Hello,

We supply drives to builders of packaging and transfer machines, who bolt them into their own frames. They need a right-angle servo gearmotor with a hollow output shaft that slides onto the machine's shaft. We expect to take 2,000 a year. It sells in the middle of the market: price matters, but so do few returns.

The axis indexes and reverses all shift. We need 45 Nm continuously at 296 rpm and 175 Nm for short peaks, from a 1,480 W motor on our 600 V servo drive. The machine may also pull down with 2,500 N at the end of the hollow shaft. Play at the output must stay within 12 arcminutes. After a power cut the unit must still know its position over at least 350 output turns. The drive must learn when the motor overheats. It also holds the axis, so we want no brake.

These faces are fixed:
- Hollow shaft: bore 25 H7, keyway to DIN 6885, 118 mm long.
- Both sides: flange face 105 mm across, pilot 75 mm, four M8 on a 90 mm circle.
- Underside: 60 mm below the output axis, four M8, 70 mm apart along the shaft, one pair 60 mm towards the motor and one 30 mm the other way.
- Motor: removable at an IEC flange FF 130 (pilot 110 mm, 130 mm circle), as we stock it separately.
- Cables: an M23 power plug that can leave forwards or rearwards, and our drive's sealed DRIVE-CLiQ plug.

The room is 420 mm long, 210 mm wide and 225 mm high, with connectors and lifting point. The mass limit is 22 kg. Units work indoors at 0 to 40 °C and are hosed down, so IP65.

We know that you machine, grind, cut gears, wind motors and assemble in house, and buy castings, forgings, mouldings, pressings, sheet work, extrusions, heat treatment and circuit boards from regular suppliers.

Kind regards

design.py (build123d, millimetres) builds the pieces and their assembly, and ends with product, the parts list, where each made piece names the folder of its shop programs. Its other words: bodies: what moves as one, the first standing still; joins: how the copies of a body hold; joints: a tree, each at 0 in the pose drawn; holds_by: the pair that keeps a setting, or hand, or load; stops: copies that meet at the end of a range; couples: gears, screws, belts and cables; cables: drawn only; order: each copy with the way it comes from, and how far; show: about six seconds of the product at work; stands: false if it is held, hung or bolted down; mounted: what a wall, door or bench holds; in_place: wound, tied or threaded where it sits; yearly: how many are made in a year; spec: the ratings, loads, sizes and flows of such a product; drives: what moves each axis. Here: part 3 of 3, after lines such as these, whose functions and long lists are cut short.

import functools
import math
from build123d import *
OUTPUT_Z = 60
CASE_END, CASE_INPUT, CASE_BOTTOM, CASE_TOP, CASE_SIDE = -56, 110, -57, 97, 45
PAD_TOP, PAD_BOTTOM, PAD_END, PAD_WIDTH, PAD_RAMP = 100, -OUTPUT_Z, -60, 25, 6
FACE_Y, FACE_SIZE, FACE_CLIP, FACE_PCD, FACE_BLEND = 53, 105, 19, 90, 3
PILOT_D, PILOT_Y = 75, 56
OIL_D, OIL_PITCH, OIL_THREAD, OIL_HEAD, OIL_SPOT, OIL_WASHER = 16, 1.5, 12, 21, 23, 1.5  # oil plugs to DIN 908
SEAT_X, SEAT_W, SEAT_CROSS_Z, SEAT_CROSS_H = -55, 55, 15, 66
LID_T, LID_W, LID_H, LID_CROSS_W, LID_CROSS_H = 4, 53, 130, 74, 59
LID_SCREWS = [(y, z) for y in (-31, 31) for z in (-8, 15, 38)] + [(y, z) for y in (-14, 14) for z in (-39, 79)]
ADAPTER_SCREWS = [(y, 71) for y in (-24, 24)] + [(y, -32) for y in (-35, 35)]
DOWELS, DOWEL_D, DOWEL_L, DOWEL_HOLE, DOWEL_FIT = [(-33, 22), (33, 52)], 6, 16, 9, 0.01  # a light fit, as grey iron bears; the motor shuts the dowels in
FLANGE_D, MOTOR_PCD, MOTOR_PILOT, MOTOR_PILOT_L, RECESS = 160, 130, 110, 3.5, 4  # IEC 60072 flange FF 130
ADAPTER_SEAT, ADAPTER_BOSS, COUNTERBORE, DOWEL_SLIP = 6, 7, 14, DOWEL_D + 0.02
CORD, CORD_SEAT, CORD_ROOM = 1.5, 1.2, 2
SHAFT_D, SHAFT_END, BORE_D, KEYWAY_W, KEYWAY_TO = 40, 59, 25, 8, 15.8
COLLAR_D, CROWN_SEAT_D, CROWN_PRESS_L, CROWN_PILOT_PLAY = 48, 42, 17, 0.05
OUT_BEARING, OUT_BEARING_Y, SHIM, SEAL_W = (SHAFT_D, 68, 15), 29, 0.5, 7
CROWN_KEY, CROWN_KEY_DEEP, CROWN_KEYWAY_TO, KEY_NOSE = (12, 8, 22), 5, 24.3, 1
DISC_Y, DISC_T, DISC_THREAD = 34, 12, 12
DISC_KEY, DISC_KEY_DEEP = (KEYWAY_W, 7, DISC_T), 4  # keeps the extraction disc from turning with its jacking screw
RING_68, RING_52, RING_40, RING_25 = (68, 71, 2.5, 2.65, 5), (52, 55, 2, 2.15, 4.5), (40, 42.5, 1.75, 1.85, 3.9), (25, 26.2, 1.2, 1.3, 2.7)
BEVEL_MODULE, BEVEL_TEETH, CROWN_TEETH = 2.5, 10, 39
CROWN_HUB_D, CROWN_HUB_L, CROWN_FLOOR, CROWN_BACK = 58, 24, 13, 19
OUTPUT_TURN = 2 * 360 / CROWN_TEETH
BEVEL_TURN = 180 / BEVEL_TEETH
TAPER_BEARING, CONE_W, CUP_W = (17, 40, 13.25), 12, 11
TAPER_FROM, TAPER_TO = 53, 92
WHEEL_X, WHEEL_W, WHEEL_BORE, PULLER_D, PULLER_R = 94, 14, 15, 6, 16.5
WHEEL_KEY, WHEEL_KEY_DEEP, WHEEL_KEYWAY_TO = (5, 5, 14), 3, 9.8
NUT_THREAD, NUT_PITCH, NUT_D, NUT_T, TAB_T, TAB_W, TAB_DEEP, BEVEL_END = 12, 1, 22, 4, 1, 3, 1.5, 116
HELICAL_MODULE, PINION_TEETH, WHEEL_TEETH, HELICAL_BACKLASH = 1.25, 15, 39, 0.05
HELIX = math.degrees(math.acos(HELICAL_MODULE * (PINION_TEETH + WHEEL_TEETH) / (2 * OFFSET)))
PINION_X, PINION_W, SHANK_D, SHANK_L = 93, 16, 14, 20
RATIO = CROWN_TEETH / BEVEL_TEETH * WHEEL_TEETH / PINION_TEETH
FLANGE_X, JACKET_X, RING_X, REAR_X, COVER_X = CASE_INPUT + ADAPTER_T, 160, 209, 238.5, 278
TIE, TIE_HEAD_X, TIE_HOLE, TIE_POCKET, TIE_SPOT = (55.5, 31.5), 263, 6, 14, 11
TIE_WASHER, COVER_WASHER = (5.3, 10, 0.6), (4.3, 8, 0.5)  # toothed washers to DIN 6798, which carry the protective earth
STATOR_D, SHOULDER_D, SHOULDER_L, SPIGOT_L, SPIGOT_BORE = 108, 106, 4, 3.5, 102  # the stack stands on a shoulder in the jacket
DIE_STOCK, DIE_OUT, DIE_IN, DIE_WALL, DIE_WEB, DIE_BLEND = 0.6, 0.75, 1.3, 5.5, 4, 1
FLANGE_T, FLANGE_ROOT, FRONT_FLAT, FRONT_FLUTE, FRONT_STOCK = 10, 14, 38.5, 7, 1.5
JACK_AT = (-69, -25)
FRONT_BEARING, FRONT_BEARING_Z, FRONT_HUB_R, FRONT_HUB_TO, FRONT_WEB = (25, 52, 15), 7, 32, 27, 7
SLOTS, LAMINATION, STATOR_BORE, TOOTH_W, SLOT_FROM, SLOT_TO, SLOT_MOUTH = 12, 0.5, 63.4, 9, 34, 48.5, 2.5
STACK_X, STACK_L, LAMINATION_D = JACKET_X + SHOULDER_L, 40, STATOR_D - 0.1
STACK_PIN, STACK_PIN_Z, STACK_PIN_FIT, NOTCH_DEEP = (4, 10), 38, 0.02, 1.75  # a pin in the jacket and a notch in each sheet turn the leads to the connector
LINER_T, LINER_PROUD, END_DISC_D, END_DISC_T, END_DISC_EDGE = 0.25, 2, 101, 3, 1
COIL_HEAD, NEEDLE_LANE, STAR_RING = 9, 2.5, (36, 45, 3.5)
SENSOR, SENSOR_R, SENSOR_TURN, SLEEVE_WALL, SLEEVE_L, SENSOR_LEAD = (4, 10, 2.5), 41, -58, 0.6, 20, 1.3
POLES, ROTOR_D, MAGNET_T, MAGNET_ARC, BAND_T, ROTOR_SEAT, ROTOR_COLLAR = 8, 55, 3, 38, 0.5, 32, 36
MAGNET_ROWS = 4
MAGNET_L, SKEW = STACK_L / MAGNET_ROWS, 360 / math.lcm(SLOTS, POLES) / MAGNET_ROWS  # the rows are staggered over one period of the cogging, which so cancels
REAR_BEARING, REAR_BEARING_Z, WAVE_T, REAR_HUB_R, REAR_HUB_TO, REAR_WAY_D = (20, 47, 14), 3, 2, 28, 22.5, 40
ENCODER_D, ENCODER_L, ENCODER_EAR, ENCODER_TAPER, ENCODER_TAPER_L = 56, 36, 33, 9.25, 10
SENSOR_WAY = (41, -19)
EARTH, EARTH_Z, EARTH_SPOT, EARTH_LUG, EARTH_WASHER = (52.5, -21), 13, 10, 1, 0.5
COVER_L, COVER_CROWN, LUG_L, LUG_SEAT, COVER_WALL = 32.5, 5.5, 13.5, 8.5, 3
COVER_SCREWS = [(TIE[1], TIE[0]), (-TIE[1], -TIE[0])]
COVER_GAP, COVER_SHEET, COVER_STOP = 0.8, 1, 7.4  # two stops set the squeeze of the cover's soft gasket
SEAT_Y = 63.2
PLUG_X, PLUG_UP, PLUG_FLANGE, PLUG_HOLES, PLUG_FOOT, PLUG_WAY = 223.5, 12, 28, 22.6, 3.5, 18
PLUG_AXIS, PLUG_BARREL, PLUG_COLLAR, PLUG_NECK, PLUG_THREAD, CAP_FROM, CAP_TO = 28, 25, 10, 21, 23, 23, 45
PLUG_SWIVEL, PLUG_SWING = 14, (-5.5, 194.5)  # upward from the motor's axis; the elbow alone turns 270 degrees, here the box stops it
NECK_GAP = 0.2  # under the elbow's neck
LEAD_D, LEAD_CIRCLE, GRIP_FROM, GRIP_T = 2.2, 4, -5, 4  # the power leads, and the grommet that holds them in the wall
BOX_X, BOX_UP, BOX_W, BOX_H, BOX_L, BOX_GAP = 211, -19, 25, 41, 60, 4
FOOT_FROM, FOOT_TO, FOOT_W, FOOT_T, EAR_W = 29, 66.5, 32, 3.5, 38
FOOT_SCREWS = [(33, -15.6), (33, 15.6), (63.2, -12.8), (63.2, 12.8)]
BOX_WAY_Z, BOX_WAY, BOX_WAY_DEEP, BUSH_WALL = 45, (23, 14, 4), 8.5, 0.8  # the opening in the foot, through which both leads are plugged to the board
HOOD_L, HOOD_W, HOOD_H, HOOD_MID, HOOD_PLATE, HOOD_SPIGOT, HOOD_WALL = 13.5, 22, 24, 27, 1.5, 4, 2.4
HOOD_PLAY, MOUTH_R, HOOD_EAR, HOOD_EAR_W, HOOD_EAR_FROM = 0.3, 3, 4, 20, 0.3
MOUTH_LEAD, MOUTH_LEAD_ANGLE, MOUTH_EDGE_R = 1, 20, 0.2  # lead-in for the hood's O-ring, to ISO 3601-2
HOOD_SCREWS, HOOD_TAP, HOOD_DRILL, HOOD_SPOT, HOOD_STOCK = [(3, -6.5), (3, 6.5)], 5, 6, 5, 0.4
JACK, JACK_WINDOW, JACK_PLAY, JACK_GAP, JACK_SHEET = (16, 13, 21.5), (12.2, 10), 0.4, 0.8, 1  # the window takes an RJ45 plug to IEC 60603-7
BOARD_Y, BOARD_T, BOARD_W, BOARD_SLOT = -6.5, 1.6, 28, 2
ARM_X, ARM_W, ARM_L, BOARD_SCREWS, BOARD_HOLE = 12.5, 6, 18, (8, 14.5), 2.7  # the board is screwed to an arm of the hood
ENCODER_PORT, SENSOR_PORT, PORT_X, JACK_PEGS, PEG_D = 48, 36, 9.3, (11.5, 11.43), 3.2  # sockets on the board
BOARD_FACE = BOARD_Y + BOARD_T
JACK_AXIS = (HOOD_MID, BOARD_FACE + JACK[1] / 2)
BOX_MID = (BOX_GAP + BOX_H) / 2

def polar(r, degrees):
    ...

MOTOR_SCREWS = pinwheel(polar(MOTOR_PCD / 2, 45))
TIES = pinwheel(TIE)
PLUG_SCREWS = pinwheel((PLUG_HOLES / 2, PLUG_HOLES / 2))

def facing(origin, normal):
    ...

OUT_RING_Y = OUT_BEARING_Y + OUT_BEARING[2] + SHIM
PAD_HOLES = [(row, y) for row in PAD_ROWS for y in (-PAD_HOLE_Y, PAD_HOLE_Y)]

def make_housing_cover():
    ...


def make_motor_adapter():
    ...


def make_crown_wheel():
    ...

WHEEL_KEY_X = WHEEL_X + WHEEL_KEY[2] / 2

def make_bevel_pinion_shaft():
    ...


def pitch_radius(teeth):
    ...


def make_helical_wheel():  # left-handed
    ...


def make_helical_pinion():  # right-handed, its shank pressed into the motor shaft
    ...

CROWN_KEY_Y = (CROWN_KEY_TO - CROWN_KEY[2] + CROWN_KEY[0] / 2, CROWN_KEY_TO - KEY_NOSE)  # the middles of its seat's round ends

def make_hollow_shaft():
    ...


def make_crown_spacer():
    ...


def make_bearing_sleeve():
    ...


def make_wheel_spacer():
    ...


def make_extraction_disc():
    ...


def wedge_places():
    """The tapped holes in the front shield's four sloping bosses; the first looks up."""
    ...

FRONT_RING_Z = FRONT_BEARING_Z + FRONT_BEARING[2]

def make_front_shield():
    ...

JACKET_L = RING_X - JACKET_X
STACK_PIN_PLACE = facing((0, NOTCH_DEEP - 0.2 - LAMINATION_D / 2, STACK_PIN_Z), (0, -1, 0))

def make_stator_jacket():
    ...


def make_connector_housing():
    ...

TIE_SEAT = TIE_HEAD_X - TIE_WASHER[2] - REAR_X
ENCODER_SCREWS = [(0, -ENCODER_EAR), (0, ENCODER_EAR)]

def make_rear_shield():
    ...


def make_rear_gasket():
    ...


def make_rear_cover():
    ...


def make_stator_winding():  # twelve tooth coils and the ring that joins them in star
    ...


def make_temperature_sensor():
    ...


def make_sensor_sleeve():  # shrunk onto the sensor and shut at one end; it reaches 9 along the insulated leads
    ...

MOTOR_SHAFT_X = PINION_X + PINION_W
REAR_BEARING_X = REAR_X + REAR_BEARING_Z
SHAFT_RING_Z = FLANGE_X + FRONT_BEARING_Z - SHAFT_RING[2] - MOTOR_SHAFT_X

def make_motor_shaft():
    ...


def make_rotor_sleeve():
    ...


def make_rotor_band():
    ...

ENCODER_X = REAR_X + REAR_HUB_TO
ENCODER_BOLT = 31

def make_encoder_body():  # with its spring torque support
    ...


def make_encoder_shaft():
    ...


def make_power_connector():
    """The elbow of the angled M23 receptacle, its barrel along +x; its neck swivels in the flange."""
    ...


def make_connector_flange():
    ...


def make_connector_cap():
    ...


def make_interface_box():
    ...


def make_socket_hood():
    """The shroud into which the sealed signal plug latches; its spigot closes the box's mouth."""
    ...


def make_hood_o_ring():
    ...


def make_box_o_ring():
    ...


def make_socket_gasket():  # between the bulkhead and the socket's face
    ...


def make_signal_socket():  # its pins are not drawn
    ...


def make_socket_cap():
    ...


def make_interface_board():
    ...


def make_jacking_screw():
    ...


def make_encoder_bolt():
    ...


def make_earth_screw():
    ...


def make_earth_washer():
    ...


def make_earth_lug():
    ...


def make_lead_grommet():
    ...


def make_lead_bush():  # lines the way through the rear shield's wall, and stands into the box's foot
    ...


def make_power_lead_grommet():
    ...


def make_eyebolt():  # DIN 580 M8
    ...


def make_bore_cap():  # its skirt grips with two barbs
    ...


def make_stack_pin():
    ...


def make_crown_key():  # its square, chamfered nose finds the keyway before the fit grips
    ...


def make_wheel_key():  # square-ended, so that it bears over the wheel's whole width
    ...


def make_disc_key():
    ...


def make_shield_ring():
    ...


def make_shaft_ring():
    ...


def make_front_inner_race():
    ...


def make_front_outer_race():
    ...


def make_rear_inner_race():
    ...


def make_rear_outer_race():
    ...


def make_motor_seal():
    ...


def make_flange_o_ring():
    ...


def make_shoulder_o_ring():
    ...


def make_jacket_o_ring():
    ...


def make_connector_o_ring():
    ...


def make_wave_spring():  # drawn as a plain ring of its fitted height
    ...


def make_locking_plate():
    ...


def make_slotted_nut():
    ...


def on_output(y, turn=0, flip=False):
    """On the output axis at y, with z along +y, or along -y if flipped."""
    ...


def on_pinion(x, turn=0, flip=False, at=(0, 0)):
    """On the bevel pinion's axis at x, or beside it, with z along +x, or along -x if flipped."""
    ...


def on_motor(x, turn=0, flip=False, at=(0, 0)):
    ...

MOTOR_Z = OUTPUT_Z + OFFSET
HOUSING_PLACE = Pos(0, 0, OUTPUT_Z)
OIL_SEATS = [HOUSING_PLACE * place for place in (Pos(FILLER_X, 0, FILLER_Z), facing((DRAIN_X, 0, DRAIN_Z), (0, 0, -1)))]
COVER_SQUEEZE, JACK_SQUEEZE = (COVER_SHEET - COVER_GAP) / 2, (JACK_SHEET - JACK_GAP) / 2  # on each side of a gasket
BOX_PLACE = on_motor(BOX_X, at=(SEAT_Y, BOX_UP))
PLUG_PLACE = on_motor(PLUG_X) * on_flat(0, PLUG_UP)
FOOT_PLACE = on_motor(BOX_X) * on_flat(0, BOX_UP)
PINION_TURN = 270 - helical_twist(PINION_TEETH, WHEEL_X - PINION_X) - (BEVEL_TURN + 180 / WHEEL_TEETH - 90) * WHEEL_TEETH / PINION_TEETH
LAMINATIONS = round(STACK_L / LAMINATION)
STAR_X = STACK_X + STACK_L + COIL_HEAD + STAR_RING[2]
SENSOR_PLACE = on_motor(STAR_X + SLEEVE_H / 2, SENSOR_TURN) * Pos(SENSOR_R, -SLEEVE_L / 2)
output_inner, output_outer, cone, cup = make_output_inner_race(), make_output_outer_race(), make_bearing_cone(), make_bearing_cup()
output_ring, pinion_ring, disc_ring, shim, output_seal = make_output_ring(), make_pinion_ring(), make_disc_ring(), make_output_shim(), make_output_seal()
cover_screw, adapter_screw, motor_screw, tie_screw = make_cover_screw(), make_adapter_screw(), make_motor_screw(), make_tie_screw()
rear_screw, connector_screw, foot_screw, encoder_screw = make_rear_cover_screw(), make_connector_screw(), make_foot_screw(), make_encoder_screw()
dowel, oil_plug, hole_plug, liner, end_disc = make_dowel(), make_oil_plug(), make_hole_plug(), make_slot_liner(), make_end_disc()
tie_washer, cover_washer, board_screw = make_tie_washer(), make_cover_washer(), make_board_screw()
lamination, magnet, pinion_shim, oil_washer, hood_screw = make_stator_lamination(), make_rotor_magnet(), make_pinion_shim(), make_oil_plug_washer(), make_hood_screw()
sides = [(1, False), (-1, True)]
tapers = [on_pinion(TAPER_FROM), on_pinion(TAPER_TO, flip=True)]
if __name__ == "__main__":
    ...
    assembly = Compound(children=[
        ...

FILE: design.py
        on_pinion(SEAT_X - LID_T) * make_housing_cover(),  # Housing cover-1
        *[on_pinion(SEAT_X - LID_T, flip=True, at=at) * cover_screw for at in LID_SCREWS],  # Cover screw
        *[seat * oil_washer for seat in OIL_SEATS],  # Oil plug washer
        *[seat * Pos(0, 0, OIL_WASHER) * oil_plug for seat in OIL_SEATS],  # Oil plug
        *[HOUSING_PLACE * Pos(x, y, PAD_TOP) * hole_plug for x, y in PAD_HOLES],  # Hole plug
        *[on_motor(FLANGE_X) * place * hole_plug for place in wedge_places()[1:]],  # Hole plug
        on_output(0, OUTPUT_TURN + 180) * make_hollow_shaft(),  # Hollow shaft-1
        on_output(0, OUTPUT_TURN) * make_crown_wheel(),  # Crown wheel-1
        on_output(CROWN_KEY_Y[0], OUTPUT_TURN) * Pos(CROWN_SEAT_D / 2 - CROWN_KEY_DEEP, 0) * make_crown_key(),  # Crown key-1
        on_output(CROWN_HUB_L) * make_crown_spacer(),  # Crown spacer-1
        *[on_output(s * OUT_BEARING_Y, flip=f) * output_inner for s, f in sides],  # Output inner race
        *[on_output(s * OUT_BEARING_Y, flip=f) * output_outer for s, f in sides],  # Output outer race
        *[on_output(s * (OUT_RING_Y - SHIM), flip=f) * shim for s, f in sides],  # Output shim
        *[on_output(s * OUT_RING_Y, flip=f) * output_ring for s, f in sides],  # Output ring
        *[on_output(s * (PILOT_Y - SEAL_W), flip=f) * output_seal for s, f in sides],  # Output seal
        *[on_output(y, OUTPUT_TURN) * disc_ring for y in (DISC_Y - RING_25[2], DISC_Y + DISC_T)],  # Disc ring
        on_output(DISC_Y, OUTPUT_TURN + 180) * make_extraction_disc(),  # Extraction disc-1
        on_output(DISC_Y + DISC_T / 2, OUTPUT_TURN + 180) * Pos(BORE_D / 2 - DISC_KEY_DEEP, 0) * make_disc_key(),  # Disc key-1
        on_output(-SHAFT_END, flip=True) * make_bore_cap(),  # Bore cap-1
        on_pinion(0, BEVEL_TURN) * make_bevel_pinion_shaft(),  # Bevel pinion shaft-1
        *[place * cone for place in tapers],  # Bearing cone
        *[place * cup for place in tapers],  # Bearing cup
        *[place * Pos(0, 0, TAPER_BEARING[2]) * pinion_shim for place in tapers],  # Pinion shim
        *[place * Pos(0, 0, TAPER_BEARING[2] + SHIM) * pinion_ring for place in tapers],  # Pinion ring
        on_pinion(TAPER_FROM + CONE_W) * make_bearing_sleeve(),  # Bearing sleeve-1
        on_pinion(TAPER_TO) * make_wheel_spacer(),  # Wheel spacer-1
        on_pinion(WHEEL_KEY_X, BEVEL_TURN) * Pos(WHEEL_BORE / 2 - WHEEL_KEY_DEEP, 0) * make_wheel_key(),  # Wheel key-1
        on_pinion(WHEEL_X, BEVEL_TURN) * make_helical_wheel(),  # Helical wheel-1
        on_pinion(WHEEL_X + WHEEL_W, BEVEL_TURN) * make_locking_plate(),  # Locking plate-1
        on_pinion(WHEEL_X + WHEEL_W + TAB_T, BEVEL_TURN) * make_slotted_nut(),  # Slotted nut-1
        *[on_pinion(CASE_INPUT - DOWEL_HOLE + 1, at=at) * dowel for at in DOWELS],  # Dowel
        on_pinion(CASE_INPUT) * make_motor_adapter(),  # Motor adapter-1
        *[on_pinion(CASE_INPUT + ADAPTER_SEAT, at=at) * adapter_screw for at in ADAPTER_SCREWS],  # Adapter screw
        on_motor(FLANGE_X - CORD_SEAT / 2) * make_flange_o_ring(),  # Flange O-ring-1
        on_motor(FLANGE_X) * make_front_shield(),  # Front shield-1
        *[on_motor(FLANGE_X + FLANGE_T, at=at) * motor_screw for at in MOTOR_SCREWS],  # Motor screw
        on_motor(FLANGE_X + FLANGE_T, at=JACK_AT) * make_jacking_screw(),  # Jacking screw-1
        on_motor(FLANGE_X) * wedge_places()[0] * make_eyebolt(),  # Eyebolt-1
        on_motor(FLANGE_X - MOTOR_PILOT_L) * make_motor_seal(),  # Motor seal-1
        on_motor(FLANGE_X + FRONT_BEARING_Z) * make_front_inner_race(),  # Front inner race-1
        on_motor(FLANGE_X + FRONT_BEARING_Z) * make_front_outer_race(),  # Front outer race-1
        on_motor(FLANGE_X + FRONT_RING_Z) * make_shield_ring(),  # Shield ring-1
        on_motor(MOTOR_SHAFT_X + SHAFT_RING_Z) * make_shaft_ring(),  # Shaft ring-1
        on_motor(MOTOR_SHAFT_X) * make_motor_shaft(),  # Motor shaft-1
        on_motor(PINION_X, PINION_TURN) * make_helical_pinion(),  # Helical pinion-1
        on_motor(STACK_X) * make_rotor_sleeve(),  # Rotor sleeve-1
        *[on_motor(STACK_X + row * MAGNET_L, 360 * k / POLES + row * SKEW) * magnet for row in range(MAGNET_ROWS) for k in range(POLES)],  # Rotor magnet
        on_motor(STACK_X) * make_rotor_band(),  # Rotor band-1
        on_motor(JACKET_X) * make_stator_jacket(),  # Stator jacket-1
        on_motor(JACKET_X) * STACK_PIN_PLACE * make_stack_pin(),  # Stack pin-1
        on_motor(JACKET_X + CORD_SEAT / 2) * make_shoulder_o_ring(),  # Shoulder O-ring-1
        on_motor(RING_X - CORD_SEAT / 2) * make_jacket_o_ring(),  # Jacket O-ring-1
        *[on_motor(STACK_X + k * LAMINATION) * lamination for k in range(LAMINATIONS)],  # Stator lamination
        *[place * end_disc for place in (on_motor(STACK_X, flip=True), on_motor(STACK_X + STACK_L))],  # End disc
        *[on_motor(STACK_X - LINER_PROUD, 360 * (k + 0.5) / SLOTS) * liner for k in range(SLOTS)],  # Slot liner
        on_motor(STACK_X) * make_stator_winding(),  # Stator winding-1
        SENSOR_PLACE * make_sensor_sleeve(),  # Sensor sleeve-1
        SENSOR_PLACE * make_temperature_sensor(),  # Temperature sensor-1
        on_motor(RING_X) * make_connector_housing(),  # Connector housing-1
        on_motor(RING_X + EARTH_Z, at=EARTH) * make_earth_lug(),  # Earth lug-1
        on_motor(RING_X + EARTH_Z + EARTH_LUG, at=EARTH) * make_earth_washer(),  # Earth washer-1
        on_motor(RING_X + EARTH_Z + EARTH_LUG + EARTH_WASHER, at=EARTH) * make_earth_screw(),  # Earth screw-1

        PLUG_PLACE * Pos(0, 0, GRIP_FROM) * make_power_lead_grommet(),  # Power lead grommet-1
        PLUG_PLACE * Pos(0, 0, CORD_SEAT / 2) * make_connector_o_ring(),  # Connector O-ring-1
        PLUG_PLACE * make_connector_flange(),  # Connector flange-1
        PLUG_PLACE * Rot(0, 0, -PLUG_SWIVEL) * make_power_connector(),  # Power connector-1
        PLUG_PLACE * Rot(0, 0, -PLUG_SWIVEL) * Pos(CAP_FROM, 0, PLUG_AXIS) * Rot(0, 90, 0) * make_connector_cap(),  # Connector cap-1
        *[PLUG_PLACE * Pos(x, y, PLUG_FOOT) * connector_screw for x, y in PLUG_SCREWS],  # Connector screw
        on_motor(REAR_X) * make_rear_shield(),  # Rear shield-1
        on_motor(REAR_X, at=SENSOR_WAY) * make_lead_grommet(),  # Lead grommet-1
        *[on_motor(REAR_X + TIE_SEAT, at=at) * tie_washer for at in TIES],  # Tie washer
        *[on_motor(TIE_HEAD_X, at=at) * tie_screw for at in TIES],  # Tie screw
        on_motor(REAR_BEARING_X) * make_rear_inner_race(),  # Rear inner race-1
        on_motor(REAR_BEARING_X) * make_rear_outer_race(),  # Rear outer race-1
        on_motor(REAR_BEARING_X + REAR_BEARING[2]) * make_wave_spring(),  # Wave spring-1
        on_motor(ENCODER_X) * make_encoder_body(),  # Encoder body-1
        on_motor(ENCODER_X) * make_encoder_shaft(),  # Encoder shaft-1
        on_motor(ENCODER_X + ENCODER_BOLT - 5) * make_encoder_bolt(),  # Encoder bolt-1
        *[on_motor(ENCODER_X + 0.8, at=at) * encoder_screw for at in ENCODER_SCREWS],  # Encoder screw
        on_motor(COVER_X - COVER_SQUEEZE) * make_rear_gasket(),  # Rear gasket-1
        on_motor(COVER_X + COVER_GAP) * make_rear_cover(),  # Rear cover-1
        *[on_motor(COVER_X + COVER_GAP + LUG_SEAT, at=at) * cover_washer for at in COVER_SCREWS],  # Cover washer
        *[on_motor(COVER_X + COVER_GAP + LUG_SEAT + COVER_WASHER[2], at=at) * rear_screw for at in COVER_SCREWS],  # Rear cover screw
        FOOT_PLACE * Pos(BOX_WAY_Z, 0, CORD_SEAT / 2) * make_box_o_ring(),  # Box O-ring-1
        FOOT_PLACE * Pos(BOX_WAY_Z, 0) * make_lead_bush(),  # Lead bush-1
        BOX_PLACE * make_interface_box(),  # Interface box-1
        *[FOOT_PLACE * Pos(x, y, FOOT_T) * foot_screw for x, y in FOOT_SCREWS],  # Foot screw
        BOX_PLACE * Pos(BOX_MID, 0, MOUTH_LEAD + CORD_ROOM / 2) * make_hood_o_ring(),  # Hood O-ring-1
        BOX_PLACE * make_socket_hood(),  # Socket hood-1
        *[BOX_PLACE * facing((x, y, -HOOD_EAR), (0, 0, -1)) * hood_screw for x, y in HOOD_SCREWS],  # Hood screw
        BOX_PLACE * Pos(HOOD_MID, 0, -HOOD_L) * make_socket_cap(),  # Socket cap-1
        BOX_PLACE * Pos(*JACK_AXIS, -JACK_SQUEEZE) * make_socket_gasket(),  # Socket gasket-1
        BOX_PLACE * Pos(*JACK_AXIS, JACK_GAP) * make_signal_socket(),  # Signal socket-1
        Pos(BOX_X, SEAT_Y, MOTOR_Z + BOX_UP + BOARD_Y) * make_interface_board(),  # Interface board-1
        *[BOX_PLACE * facing((ARM_X, BOARD_Y, z), (0, -1, 0)) * board_screw for z in BOARD_SCREWS],  # Board screw
    ])


def copies(name, count):
    return [f"{name}-{k + 1}" for k in range(count)]


def made(name, material, finish, **more):
    return {name: {"folder": name.lower().replace(" ", "_"), "material": material, "finish": finish, **more}}


def bought(name, what, finish="steel", material="steel", **more):
    return {name: {"bought": what, "finish": finish, "material": material, **more}}


def standard(name, what, finish="blackened steel"):
    return {name: {"bought": what, "finish": finish}}


def thread(male, d, pitch, start, end):
    return [{"male": male, "d": d, "pitch": pitch, "from": [0, 0, start], "to": [0, 0, end]}]


def put(names, way, travel, **more):
    return {"put": [names] if isinstance(names, str) else names, "from": list(way), "travel": travel, **more}


def sensor_lead(side):
    """From the sleeve through the grommet, and with a spare loop to the board."""
    apart = side * (SENSOR_LEAD + 0.05) / 2
    x, y, z = (SENSOR_PLACE * Pos(apart, SENSOR[1])).position
    way, mouth = (0, *polar(1, SENSOR_TURN + 90)), (SENSOR_PLACE * Pos(apart, SLEEVE_L)).position
    y_in, port = SENSOR_WAY[0] + apart, BOX_X + SENSOR_PORT + apart
    return [(x, y, z - MOTOR_Z, way), (mouth.X, mouth.Y, mouth.Z - MOTOR_Z, way), *[(along, y_in, SENSOR_WAY[1], TO_REAR) for along in (REAR_X - 2, REAR_X + 8)],
            (REAR_X + 20, y_in, SENSOR_WAY[1] - 8, TO_REAR), (REAR_X + 27 - apart, 46, SENSOR_WAY[1] - 9, TO_RIGHT), (REAR_X + 20, 51 - apart, SENSOR_WAY[1] - 8, TO_FRONT),
            *[(port, across, PORT_UP, TO_RIGHT) for across in WAY_Y]]


def encoder_lead():
    """Once round the encoder, which is the slack for plugging it with the box held off, and on to the board."""
    r, port = ENCODER_D / 2, BOX_X + ENCODER_PORT
    loop = [(ENCODER_X + 10, *polar(r + 9, turn), (0, *polar(1, turn - 90))) for turn in range(-110, -336, -45)]
    return [(ENCODER_X + 10, *polar(r, -70), (0, *polar(1, -110))), *loop, (port + 5, r + 13, PORT_UP + 16, (-0.6, 0.3, -1)), *[(port, across, PORT_UP, TO_RIGHT) for across in WAY_Y]]


def lead(d, finish, *points, ends_on="frame"):
    bodies = ["frame"] * (len(points) - 1) + [ends_on]
    return {"d": d, "finish": finish, "through": [[body, [x, y, MOTOR_Z + up], list(way)] for body, (x, y, up, way) in zip(bodies, points)]}


PAINT = "#55585b paint"
GEAR_STEEL = "case-hardening steel 16MnCr5"
POWER_CONNECTOR = "swivelling angled power connector M23 with its flange 28 x 28, 6 contacts, 630 V 28 A, IP67"
TO_REAR, TO_FRONT, TO_LEFT, TO_RIGHT, UP, DOWN = (1, 0, 0), (-1, 0, 0), (0, -1, 0), (0, 1, 0), (0, 0, 1), (0, 0, -1)
STACK = copies("Stator lamination", LAMINATIONS)
MAGNETS, LINERS = copies("Rotor magnet", POLES * MAGNET_ROWS), copies("Slot liner", SLOTS)
PINION_LEAD = 2 * math.pi * pitch_radius(PINION_TEETH) / math.tan(math.radians(HELIX))
WEDGE_WAYS = [tuple(((on_motor(0) * place * Pos(0, 0, 1)).position - (on_motor(0) * place).position)) for place in wedge_places()]
KEY_WAY = (0, *polar(1, BEVEL_TURN))
CROWN_KEY_WAY = (polar(1, OUTPUT_TURN)[0], 0, -polar(1, OUTPUT_TURN)[1])
SCREW_WAYS = [[[0, 8.2, 0], [0, 0, side * 15]] for side in (-1, 1)]
CAP_WAY = (polar(1, PLUG_SWIVEL)[0], 0, polar(1, PLUG_SWIVEL)[1])
PORT_UP, WAY_Y = BOX_UP + BOARD_FACE + 2.1, (SEAT_Y - DIE_WALL - 2, SEAT_Y + PORT_X)
GRIP_WAY = (SEAT_Y + GRIP_FROM, SEAT_Y + GRIP_FROM + GRIP_T, SEAT_Y + NECK_GAP)

product = {
    "name": "Servo gearmotor 1FK7060 with helical-bevel gearbox K102",
    "yearly": 2000,
    "pieces": {
        **made("Gear housing", "cast iron", PAINT),
        **made("Housing cover", "mild steel S235", PAINT),
        **made("Motor adapter", "cast iron", PAINT),
        **made("Hollow shaft", "steel C45", "steel"),
        **made("Crown wheel", GEAR_STEEL, "steel"),
        **made("Crown spacer", "steel C45", "steel"),
        **made("Extraction disc", "steel C45", "steel"),
        **made("Bevel pinion shaft", GEAR_STEEL, "steel"),
        **made("Bearing sleeve", "steel C45", "steel"),
        **made("Wheel spacer", "steel C45", "steel"),
        **made("Helical wheel", GEAR_STEEL, "steel"),
        **made("Helical pinion", GEAR_STEEL, "steel"),
        **made("Front shield", "aluminium A356", PAINT),  # in temper T6, for the pressure under the motor screws' heads
        **made("Stator jacket", "aluminium 6063-T6", PAINT),
        **made("Connector housing", "aluminium A380", PAINT),
        **made("Rear shield", "aluminium A380", PAINT),
        **made("Rear cover", "aluminium A380", PAINT),
        **made("Rear gasket", "rubber NBR", "black rubber"),  # 50 Shore A
        **made("Motor shaft", "alloy steel 42CrMo4", "steel"),  # as sold, 30 HRC; it bears the hoop stress of the pinion's shank
        **made("Rotor sleeve", "steel C45", "steel"),
        **made("Stator lamination", "electrical steel M400-50A", "steel"),  # phosphated, which insulates it
        **made("End disc", "PPS-GF40", "#4a3b2c plastic"),
        **made("Interface box", "aluminium A380", PAINT),
        **made("Socket hood", "aluminium A380", PAINT),
        **made("Socket gasket", "rubber NBR", "black rubber"),  # 50 Shore A
        **made("Interface board", "FR4", "green plastic"),
        # 80 turns of 0.8 wire a coil, 1.4 ohm a phase, in 63 mm2 a side beside the needle's lane. The motor's maker buys the wire and winds it in place
        **bought("Stator winding", "servo motor stator winding of enamelled wire, 3 phases, 8 poles, class F, 600 V link, 3.7 A", "copper", "copper", grams=560),
        **bought("Slot liner", "slot liner of aramid paper, 0.25 thick, class F, 8 kV", "#e8dfc2 plastic", "plastic", flexible=True),
        **bought("Rotor magnet", "NdFeB arc magnet N38SH for a servo motor rotor, R30.5 x R27.5 x 10", "nickel", grams=4.3),
        **bought("Rotor band", "glass fibre banding tape with epoxy", "#d9cf9f plastic", "plastic", grams=7),
        **bought("Temperature sensor", "temperature sensor KTY84-130 with double-insulated leads", "black plastic", "plastic", grams=1),
        **bought("Sensor sleeve", "two-layer polyester shrink sleeve, class F, 0.6 wall, reinforced insulation to EN 61800-5-1, tested at 4 kV", "#e8e4d8 plastic", "plastic", grams=0.4),
        **bought("Encoder body", "multiturn absolute encoder EQN 1325, 2048 periods, 4096 turns, 5 V 0.2 A", "aluminium", "aluminium", grams=210),
        **bought("Encoder shaft", "multiturn absolute encoder EQN 1325, 2048 periods, 4096 turns, 5 V 0.2 A", grams=40),
        **bought("Power connector", POWER_CONNECTOR, PAINT, "zinc", grams=90,
                 threads=[{"male": True, "d": PLUG_THREAD, "pitch": 1, "from": [CAP_FROM, 0, PLUG_AXIS], "to": [CAP_TO - 4, 0, PLUG_AXIS]}]),
        **bought("Connector flange", POWER_CONNECTOR, PAINT, "zinc", grams=20),
        **bought("Connector cap", "protective screw cap M23 x 1", "#6c7074 plastic", "HDPE", grams=4, threads=thread(False, PLUG_THREAD, 1, 0, CAP_TO - CAP_FROM - 2)),
        **bought("Signal socket", "shielded RJ45 socket with magnetics and two contacts for 24 V, potted, IP67", "nickel", "plastic", grams=6),
        **bought("Socket cap", "dust cap for RJ45 socket", "black rubber", "rubber", grams=2),
        **bought("Earth lug", "ring terminal M4 for the earth lead", "tin", "copper", grams=1),
        **bought("Lead grommet", "rubber grommet for an 8 mm hole in a 4 mm wall", "black rubber", "rubber"),
        **bought("Power lead grommet", "rubber strain relief grommet for four leads, in an 18 mm hole", "black rubber", "rubber"),
        **bought("Lead bush", "oblong rubber bush with a collar, for a 23 x 14 opening", "black rubber", "rubber"),
        **bought("Output inner race", "ball bearing 6008, 40 x 68 x 15", grams=70),
        **bought("Output outer race", "ball bearing 6008, 40 x 68 x 15", grams=120),
        **bought("Bearing cone", "tapered roller bearing 30203, 17 x 40 x 13.25", grams=50),
        **bought("Bearing cup", "tapered roller bearing 30203, 17 x 40 x 13.25", grams=30),
        **bought("Front inner race", "sealed ball bearing 6205-2RS, 25 x 52 x 15", grams=50),
        **bought("Front outer race", "sealed ball bearing 6205-2RS, 25 x 52 x 15", grams=80),
        **bought("Rear inner race", "sealed ball bearing 6204-2RS, 20 x 47 x 14", grams=40),
        **bought("Rear outer race", "sealed ball bearing 6204-2RS, 20 x 47 x 14", grams=65),
        **bought("Wave spring", "wave spring washer for a 47 mm bearing, free height 3.5", material="spring steel", grams=4, flexible=True),
        **bought("Output ring", "circlip DIN 472 68 x 2.5", "blackened steel", "spring steel", flexible=True),
        **bought("Pinion ring", "circlip DIN 472 40 x 1.75", "blackened steel", "spring steel", flexible=True),
        **bought("Disc ring", "circlip DIN 472 25 x 1.2", "blackened steel", "spring steel", flexible=True),
        **bought("Shield ring", "circlip DIN 472 52 x 2", "blackened steel", "spring steel", flexible=True),
        **bought("Shaft ring", "circlip DIN 471 25 x 1.2", "blackened steel", "spring steel", flexible=True),
        # The pinion's shim is chosen by gauge, from the housing's and the pinion's measured mounting distances, before anything is pressed; the output shims,
        # moved from side to side, then set the backlash. The sleeve is ground to set the preload. Each pack is drawn as one shim
        **bought("Output shim", "shim ring DIN 988 55 x 68 x 0.5"),
        **bought("Pinion shim", "shim ring DIN 988 28 x 40 x 0.5"),
        **bought("Output seal", "radial shaft seal DIN 3760 40 x 68 x 7 NBR", "#2f5f8c rubber", "rubber NBR", grams=28),
        **bought("Motor seal", "radial shaft seal DIN 3760 25 x 40 x 7 FKM", "#6b3a26 rubber", "rubber FKM", grams=10),
        **standard("Flange O-ring", f"ORING {MOTOR_PILOT}x{CORD}", "black rubber"),
        **standard("Shoulder O-ring", f"ORING {SHOULDER_D}x{CORD}", "black rubber"),
        **standard("Jacket O-ring", f"ORING {STATOR_D}x{CORD}", "black rubber"),
        **standard("Connector O-ring", f"ORING {PLUG_NECK}x{CORD}", "black rubber"),
        **bought("Box O-ring", "NBR sealing ring of 1.5 cord, for an opening 23 x 14", "black rubber", "rubber NBR"),
        **bought("Hood O-ring", "NBR sealing ring of 1.5 cord, for a spigot 32 x 20", "black rubber", "rubber NBR"),
        **bought("Crown key", "parallel key DIN 6885 AB 12 x 8 x 22"),
        **bought("Disc key", "parallel key DIN 6885 B 8 x 7 x 12"),
        **bought("Wheel key", "parallel key DIN 6885 B 5 x 5 x 14"),
        **bought("Locking plate", "locking plate MB1"),  # one tab is bent into a slot of the nut; drawn flat
        **bought("Slotted nut", "slotted nut KM1, M12 x 1", threads=thread(False, NUT_THREAD, NUT_PITCH, 0, NUT_T)),
        **bought("Oil plug", "screw plug DIN 908 M16 x 1.5", PAINT, threads=thread(True, OIL_D, OIL_PITCH, 0, -OIL_THREAD)),
        **bought("Oil plug washer", "copper sealing washer DIN 7603 A 16 x 20 x 1.5", "copper", "copper"),
        **bought("Hole plug", "plastic blanking plug M8", "#55585b plastic", "HDPE", threads=thread(True, 8, 1.25, 0, -6)),
        **bought("Eyebolt", "eyebolt DIN 580 M8", PAINT, threads=thread(True, 8, 1.25, 0, -13)),
        **bought("Bore cap", "push-in protective cap for a 25 mm bore", "#dcd675 plastic", "LDPE", flexible=True),
        **standard("Dowel", f"ISO2338 {DOWEL_D}x{DOWEL_L}", "steel"),
        **standard("Stack pin", "ISO2338 {}x{}".format(*STACK_PIN), "steel"),
        **bought("Tie washer", "toothed lock washer DIN 6798 A 5.3", "zinc steel", "spring steel"),
        **bought("Cover washer", "toothed lock washer DIN 6798 A 4.3", "zinc steel", "spring steel"),
        **standard("Cover screw", "ISO10642 M4x10", PAINT),
        **standard("Adapter screw", "ISO4762 M8x16"),
        **standard("Motor screw", "ISO4762 M8x20", PAINT),
        **standard("Jacking screw", "ISO4762 M5x8"),  # closes the thread in which a longer one pushes the motor off its pilot
        **standard("Tie screw", "ISO4762 M5x120", PAINT),
        **standard("Encoder bolt", "ISO4762 M5x50"),
        **standard("Encoder screw", "ISO4762 M3x6"),
        **standard("Earth screw", "ISO4762 M4x8", "zinc steel"),
        **standard("Earth washer", "DIN137 M4", "zinc steel"),
        **standard("Hood screw", "ISO4762 M2.5x8", PAINT),
        **standard("Board screw", "ISO4762 M2.5x6", "zinc steel"),
        **standard("Rear cover screw", "ISO4762 M4x16", PAINT),
        **standard("Connector screw", "ISO4762 M3x8", PAINT),
        **standard("Foot screw", "ISO4762 M3x8", PAINT),
    },
    "bodies": {
        "frame": ["Gear housing-1"],
        "output shaft": ["Hollow shaft-1", "Crown wheel-1", "Crown key-1", "Crown spacer-1", *copies("Output inner race", 2), *copies("Disc ring", 2), "Extraction disc-1", "Disc key-1", "Bore cap-1"],
        "pinion shaft": ["Bevel pinion shaft-1", *copies("Bearing cone", 2), "Bearing sleeve-1", "Wheel spacer-1", "Wheel key-1", "Helical wheel-1", "Locking plate-1", "Slotted nut-1"],
        "rotor": ["Motor shaft-1", "Helical pinion-1", "Rotor sleeve-1", *MAGNETS, "Rotor band-1", "Front inner race-1", "Rear inner race-1", "Shaft ring-1", "Encoder shaft-1", "Encoder bolt-1"],
        "elbow": ["Power connector-1", "Connector cap-1"],
    },
    "joins": [
        # Cover, adapter and rear shield lie metal on metal, sealed by a film of anaerobic flange sealant, which is not drawn
        ["Crown wheel-1", "Hollow shaft-1", "press"],
        ["Helical wheel-1", "Bevel pinion shaft-1", "press"],
        ["Helical pinion-1", "Motor shaft-1", "press"],
        *[[race, "Hollow shaft-1", "press"] for race in copies("Output inner race", 2)],
        *[[seal, "Gear housing-1", "press"] for seal in copies("Output seal", 2)],
        *[[dowel, "Gear housing-1", "press"] for dowel in copies("Dowel", 2)],
        ["Bore cap-1", "Hollow shaft-1", "press"],
        *[[cone, "Bevel pinion shaft-1", "press"] for cone in copies("Bearing cone", 2)],
        ["Rotor sleeve-1", "Motor shaft-1", "press"],
        ["Front inner race-1", "Motor shaft-1", "press"],
        ["Rear inner race-1", "Motor shaft-1", "press"],
        *[[magnet, "Rotor sleeve-1", "glue"] for magnet in MAGNETS],
        ["Rotor band-1", "Rotor magnet-1", "glue"],  # wound wet over all the magnets
        ["Motor seal-1", "Front shield-1", "press"],
        # The sheets are glued into one stack on a mandrel. It is bonded in at 150 deg C, so that the jacket shrinks onto the film and stays tight when hot
        *[[sheet, next_sheet, "glue"] for sheet, next_sheet in zip(STACK, STACK[1:])],
        *[[sheet, "Stator jacket-1", "glue"] for sheet in STACK],
        ["Stack pin-1", "Stator jacket-1", "press"],
        # Resin impregnates the wound stack, with its discs, its liners and the sensor that is laced to the winding head
        ["End disc-1", STACK[0], "glue"],
        ["End disc-2", STACK[-1], "glue"],
        *[[liner, "Stator winding-1", "glue"] for liner in LINERS],
        *[["Stator winding-1", disc, "glue"] for disc in copies("End disc", 2)],
        ["Sensor sleeve-1", "Stator winding-1", "glue"],
        ["Temperature sensor-1", "Sensor sleeve-1", "glue"],
        ["Signal socket-1", "Interface board-1", "solder"],
        ["Power lead grommet-1", "Connector housing-1", "press"],
        ["Lead bush-1", "Rear shield-1", "press"],
        ["Socket cap-1", "Socket hood-1", "press"],
    ],
    "joints": [
        {"name": "output", "type": "hinge", "on": "frame", "moves": "output shaft", "at": [0, 0, OUTPUT_Z], "axis": [0, 1, 0]},
        {"name": "bevel pinion", "type": "hinge", "on": "frame", "moves": "pinion shaft", "at": [(TAPER_FROM + TAPER_TO) / 2, 0, OUTPUT_Z], "axis": [1, 0, 0]},
        {"name": "motor", "type": "hinge", "on": "frame", "moves": "rotor", "at": [STACK_X, 0, MOTOR_Z], "axis": [1, 0, 0]},
        {"name": "connector swivel", "type": "hinge", "on": "frame", "moves": "elbow", "at": [PLUG_X, SEAT_Y + PLUG_COLLAR / 2, MOTOR_Z + PLUG_UP], "axis": [0, -1, 0],
         "range": [angle - PLUG_SWIVEL for angle in PLUG_SWING], "holds_by": ["Power connector-1", "Connector flange-1"]},  # the connector's own friction
    ],
    "stops": [{"joint": "connector swivel", "at": angle - PLUG_SWIVEL, "between": ["Connector cap-1", stop]} for angle, stop in zip(PLUG_SWING, ("Interface box-1", "Socket hood-1"))],
    # Backlash at the output: 7 arcminutes from the bevel pair, 3.4 from the helical one.
    # The gears dip into 0.4 l of CLP 220 oil, which is not drawn
    "couples": [
        {"follows": "bevel pinion", "drive": "output", "ratio": -CROWN_TEETH / BEVEL_TEETH, "between": ["Bevel pinion shaft-1", "Crown wheel-1"]},
        {"follows": "motor", "drive": "bevel pinion", "ratio": -WHEEL_TEETH / PINION_TEETH, "between": ["Helical pinion-1", "Helical wheel-1"]},
    ],
    # 4.7 N m at 3,000 rpm and 18 N m peak, through 10.14 : 1 at 97 %. Cogging is under 1 % of the rated torque.
    # To ISO 10300, with a face load factor of 1.65, the bevel teeth bear 165 MPa at the root and 810 on the flank as rated, which they endure for good.
    # At the peak, a short-time rating, they bear 640 and 1,600, against 730 (reversing) and 2,000 for a million loads.
    "drives": [{"joint": "output", "by": ["Stator winding-1", "Rotor magnet-1"], "rated": 45, "peak": 175, "speed": round(3000 * 6 / RATIO), "brake": False}],
    # Rails and leads:
    #   600 V link of the servo drive in its cabinet, 3.7 A rated and 15 A peak: power connector U, V, W to the winding, three leads of 1.5 mm2.
    #   The link's fuses and current limit are in the drive, which is also to trip on the temperature sensor, once the interface board's circuit exists.
    #   Protective earth: power connector to a bare seat in the connector housing. Bare joint faces, and toothed washers under the tie screws
    #   and the cover's screws, bond the other shells to it. The signal cable's screen is earthed through the socket, the board's screws and the hood.
    #   24 V, 0.25 A through the signal socket to the interface board, whose circuit, still to be designed, is to fuse it at 0.5 A and make 5 V (encoder, 0.2 A) and 3.3 V (logic) from it.
    #   Encoder: its lead of ten cores runs through the rear shield's wall to J2. Temperature sensor: its two leads run to J3. Both sockets face the opening
    #   in the box's foot and are plugged with the box held off; the slack is then drawn back under the rear cover. Their latching plugs are not drawn
    #   The sensor's sleeve and leads are the reinforced insulation between the 600 V winding and the 24 V circuit.
    #   The power leads go on up the elbow's hollow neck, where they take its twist; they are drawn as far as its mouth
    #   The motor has no brake; the stop circuit takes the torque off in the servo drive.
    "cables": [
        *[lead(LEAD_D, finish, (STAR_X, 38, PLUG_UP + up, TO_REAR), *[(PLUG_X + x, y, PLUG_UP + up, TO_RIGHT) for y in (50, *GRIP_WAY)], ends_on="elbow")
          for finish, x, up in (("red rubber", 0, LEAD_CIRCLE), ("blue rubber", LEAD_CIRCLE, 0), ("black rubber", 0, -LEAD_CIRCLE))],
        lead(LEAD_D, "#9fb52b rubber", (RING_X + EARTH_Z + 2, EARTH[0], EARTH[1] + 12, (-0.2, -0.3, 1)), (PLUG_X - LEAD_CIRCLE, 50, PLUG_UP - 8, UP),
             *[(PLUG_X - LEAD_CIRCLE, y, PLUG_UP, TO_RIGHT) for y in GRIP_WAY], ends_on="elbow"),
        *[lead(SENSOR_LEAD, finish, *sensor_lead(side)) for finish, side in (("white rubber", 1), ("brown rubber", -1))],
        lead(4, "grey rubber", *encoder_lead()),
    ],
    "order": [
        {"put": ["Gear housing-1"]},
        put(copies("Dowel", 2), TO_REAR, 20),
        put("Pinion ring-1", TO_REAR, 60),
        put("Pinion ring-2", TO_REAR, 50),
        put("Pinion shim-1", TO_FRONT, 140),
        put("Pinion shim-2", TO_REAR, 45),
        {"group": "bevel pinion", "steps": [
            {"put": ["Bevel pinion shaft-1"]},
            put(["Bearing cone-1", "Bearing cup-1"], TO_REAR, 70),
            put("Bearing sleeve-1", TO_REAR, 60)]},
        put("@bevel pinion", TO_FRONT, 185),
        put(["Bearing cone-2", "Bearing cup-2"], TO_REAR, 45),
        put("Wheel spacer-1", TO_REAR, 30),
        {"put": ["Wheel key-1"], "path": [[5 * v for v in KEY_WAY], [30, 0, 0]]},
        put("Helical wheel-1", TO_REAR, 30),
        put("Locking plate-1", TO_REAR, 15),
        put("Slotted nut-1", TO_REAR, 15),
        {"put": ["Crown wheel-1"], "path": [[0, 5, 0], [0, 0, 39], [0, -5, 0], [-19, 0, -19], [0, -10, 0], [-100, 0, 0]]},
        {"group": "output shaft", "steps": [
            {"put": ["Hollow shaft-1"]},
            put("Crown key-1", CROWN_KEY_WAY, 15),
            put("Disc ring-1", TO_RIGHT, 30),
            put("Extraction disc-1", TO_RIGHT, 30),
            put("Disc key-1", TO_RIGHT, 30),
            put("Disc ring-2", TO_RIGHT, 20)]},
        # A sleeve through the far bearing bore backs the crown wheel's hub. The shaft's pilot centres it, and the key is 6 into its way before the fit grips.
        put("@output shaft", TO_LEFT, 125),
        put("Crown spacer-1", TO_RIGHT, 45),
        *[put(names, way, 40) for k, way in ((1, TO_RIGHT), (2, TO_LEFT))
          for names in ([f"Output inner race-{k}", f"Output outer race-{k}"], f"Output shim-{k}", f"Output ring-{k}", f"Output seal-{k}")],
        put("Housing cover-1", TO_FRONT, 20),
        put(copies("Cover screw", len(LID_SCREWS)), TO_FRONT, 20),
        put("Motor adapter-1", TO_REAR, 20),
        put(copies("Adapter screw", 4), TO_REAR, 35),
        {"group": "rotor", "steps": [
            {"put": ["Motor shaft-1"]},
            put("Rotor sleeve-1", TO_REAR, 100),
            *[put(MAGNETS[row * POLES:(row + 1) * POLES], TO_REAR, 100) for row in range(MAGNET_ROWS)],
            {"put": ["Rotor band-1"], "in_place": "wound"},
            put(["Rear inner race-1", "Rear outer race-1"], TO_REAR, 25)]},
        {"group": "wound stack", "steps": [
            {"put": [STACK[0]]},
            *[put(sheet, TO_REAR, 5) for sheet in STACK[1:]],
            put("End disc-1", TO_FRONT, 10),
            put("End disc-2", TO_REAR, 10),
            put(LINERS, TO_REAR, 50),
            {"put": ["Stator winding-1"], "in_place": "wound"},
            {"group": "sensor", "steps": [{"put": ["Sensor sleeve-1"]}, put("Temperature sensor-1", (0, *polar(1, SENSOR_TURN + 90)), SLEEVE_L + 5)]},
            put("@sensor", TO_REAR, 10)]},
        {"group": "stator", "steps": [
            {"put": ["Stator jacket-1"]},
            put("Stack pin-1", DOWN, 15),
            put("@wound stack", TO_REAR, JACKET_L + COIL_HEAD)]},
        {"group": "board", "steps": [{"put": ["Interface board-1"]}, put("Signal socket-1", UP, 10)]},
        {"group": "hood", "steps": [
            {"put": ["Socket hood-1"]},
            put("Hood O-ring-1", TO_REAR, 25),
            put("Socket gasket-1", TO_REAR, 25),
            put("@board", TO_REAR, 25),
            put(copies("Board screw", 2), DOWN, 15)]},
        {"group": "interface", "steps": [
            {"put": ["Interface box-1"]},
            put("@hood", TO_FRONT, 65),
            put(copies("Hood screw", 2), TO_FRONT, 25)]},
        {"group": "motor", "steps": [
            {"put": ["Front shield-1"]},
            put(["Front inner race-1", "Front outer race-1"], TO_REAR, 35),
            put("Shield ring-1", TO_REAR, 20),
            put("@rotor", TO_REAR, 80),
            put("Shaft ring-1", TO_FRONT, 45),
            put("Motor seal-1", TO_FRONT, 45),
            put("Helical pinion-1", TO_FRONT, 30),
            put("Shoulder O-ring-1", TO_REAR, 105),
            put("@stator", TO_REAR, 110),
            put("Jacket O-ring-1", TO_REAR, 60),
            put("Connector housing-1", TO_REAR, 60),
            put("Earth lug-1", TO_REAR, 45),
            put("Earth washer-1", TO_REAR, 45),
            put("Earth screw-1", TO_REAR, 55),
            put("Power lead grommet-1", TO_RIGHT, 10),
            put("Connector O-ring-1", TO_RIGHT, 10),
            put(["Connector flange-1", "Power connector-1"], TO_RIGHT, 20),
            put(["Connector screw-2", "Connector screw-3"], TO_RIGHT, 50),
            # The elbow is swung aside for the two screws under its barrel, which then go straight in
            *[{"put": [f"Connector screw-{k}"], "path": way} for k, way in zip((1, 4), SCREW_WAYS)],
            {"group": "rear shield", "steps": [{"put": ["Rear shield-1"]}, put("Wave spring-1", TO_FRONT, 30), put("Lead grommet-1", TO_FRONT, 12), put("Lead bush-1", TO_LEFT, 14)]},
            put("@rear shield", TO_REAR, 35),
            put(copies("Tie washer", 4), TO_REAR, 25),
            put(copies("Tie screw", 4), TO_REAR, 140),
            put(["Encoder body-1", "Encoder shaft-1"], TO_REAR, 35),
            put("Encoder bolt-1", TO_REAR, 65),
            put(copies("Encoder screw", 2), TO_REAR, 45),
            put("Box O-ring-1", TO_RIGHT, 50),
            # Both leads are drawn out through the bush and the O-ring, and plugged to the board, before the box goes down
            put("@interface", TO_RIGHT, 50),
            put(copies("Foot screw", 4), TO_RIGHT, 50),
            put("Rear gasket-1", TO_REAR, 25),
            put("Rear cover-1", TO_REAR, 25),
            put(copies("Cover washer", 2), TO_REAR, 40),
            put(copies("Rear cover screw", 2), TO_REAR, 50),
            put("Flange O-ring-1", TO_FRONT, 40)]},
        put("@motor", TO_REAR, 40, lead=PINION_LEAD, at=[FLANGE_X, 0, MOTOR_Z]),
        put(copies("Motor screw", 4), TO_REAR, 40),
        put("Jacking screw-1", TO_REAR, 20),
        *[put(f"{name}-{k}", way, 20) for k, way in ((2, DOWN), (1, UP)) for name in ("Oil plug washer", "Oil plug")],
        put(copies("Hole plug", 4), UP, 10),
        *[put(f"Hole plug-{4 + k}", WEDGE_WAYS[k], 10) for k in (1, 2, 3)],
        put("Eyebolt-1", WEDGE_WAYS[0], 20),
        put("Bore cap-1", TO_LEFT, 15),
        put("Connector cap-1", CAP_WAY, 25),
        put("Socket cap-1", TO_FRONT, 5),
    ],
    "show": [{"move": {"output": 90}, "seconds": 1}, {"move": {"output": 180}, "seconds": 1}, {"move": {"output": 540}, "seconds": 2, "steady": True}, {"move": {"output": 0}, "seconds": 2}],
    "stands": False,
    "mounted": ["Gear housing-1"],
    "spec": {
        "grams": 19000,  # 7 kg of motor and 12 kg of gearbox, an estimate
        "volts": 600, "watts": 1480, "ip": 65,
        "mates": [["Gear housing-1", f"PCD {FACE_PCD}"], ["Front shield-1", f"PCD {MOTOR_PCD}"]],
        "loads": [{"joint": "output", "newton_metres": 175}, {"on": "Hollow shaft-1", "newtons": 2500, "way": list(DOWN), "at": [0, -SHAFT_END, OUTPUT_Z]}],
    },
}
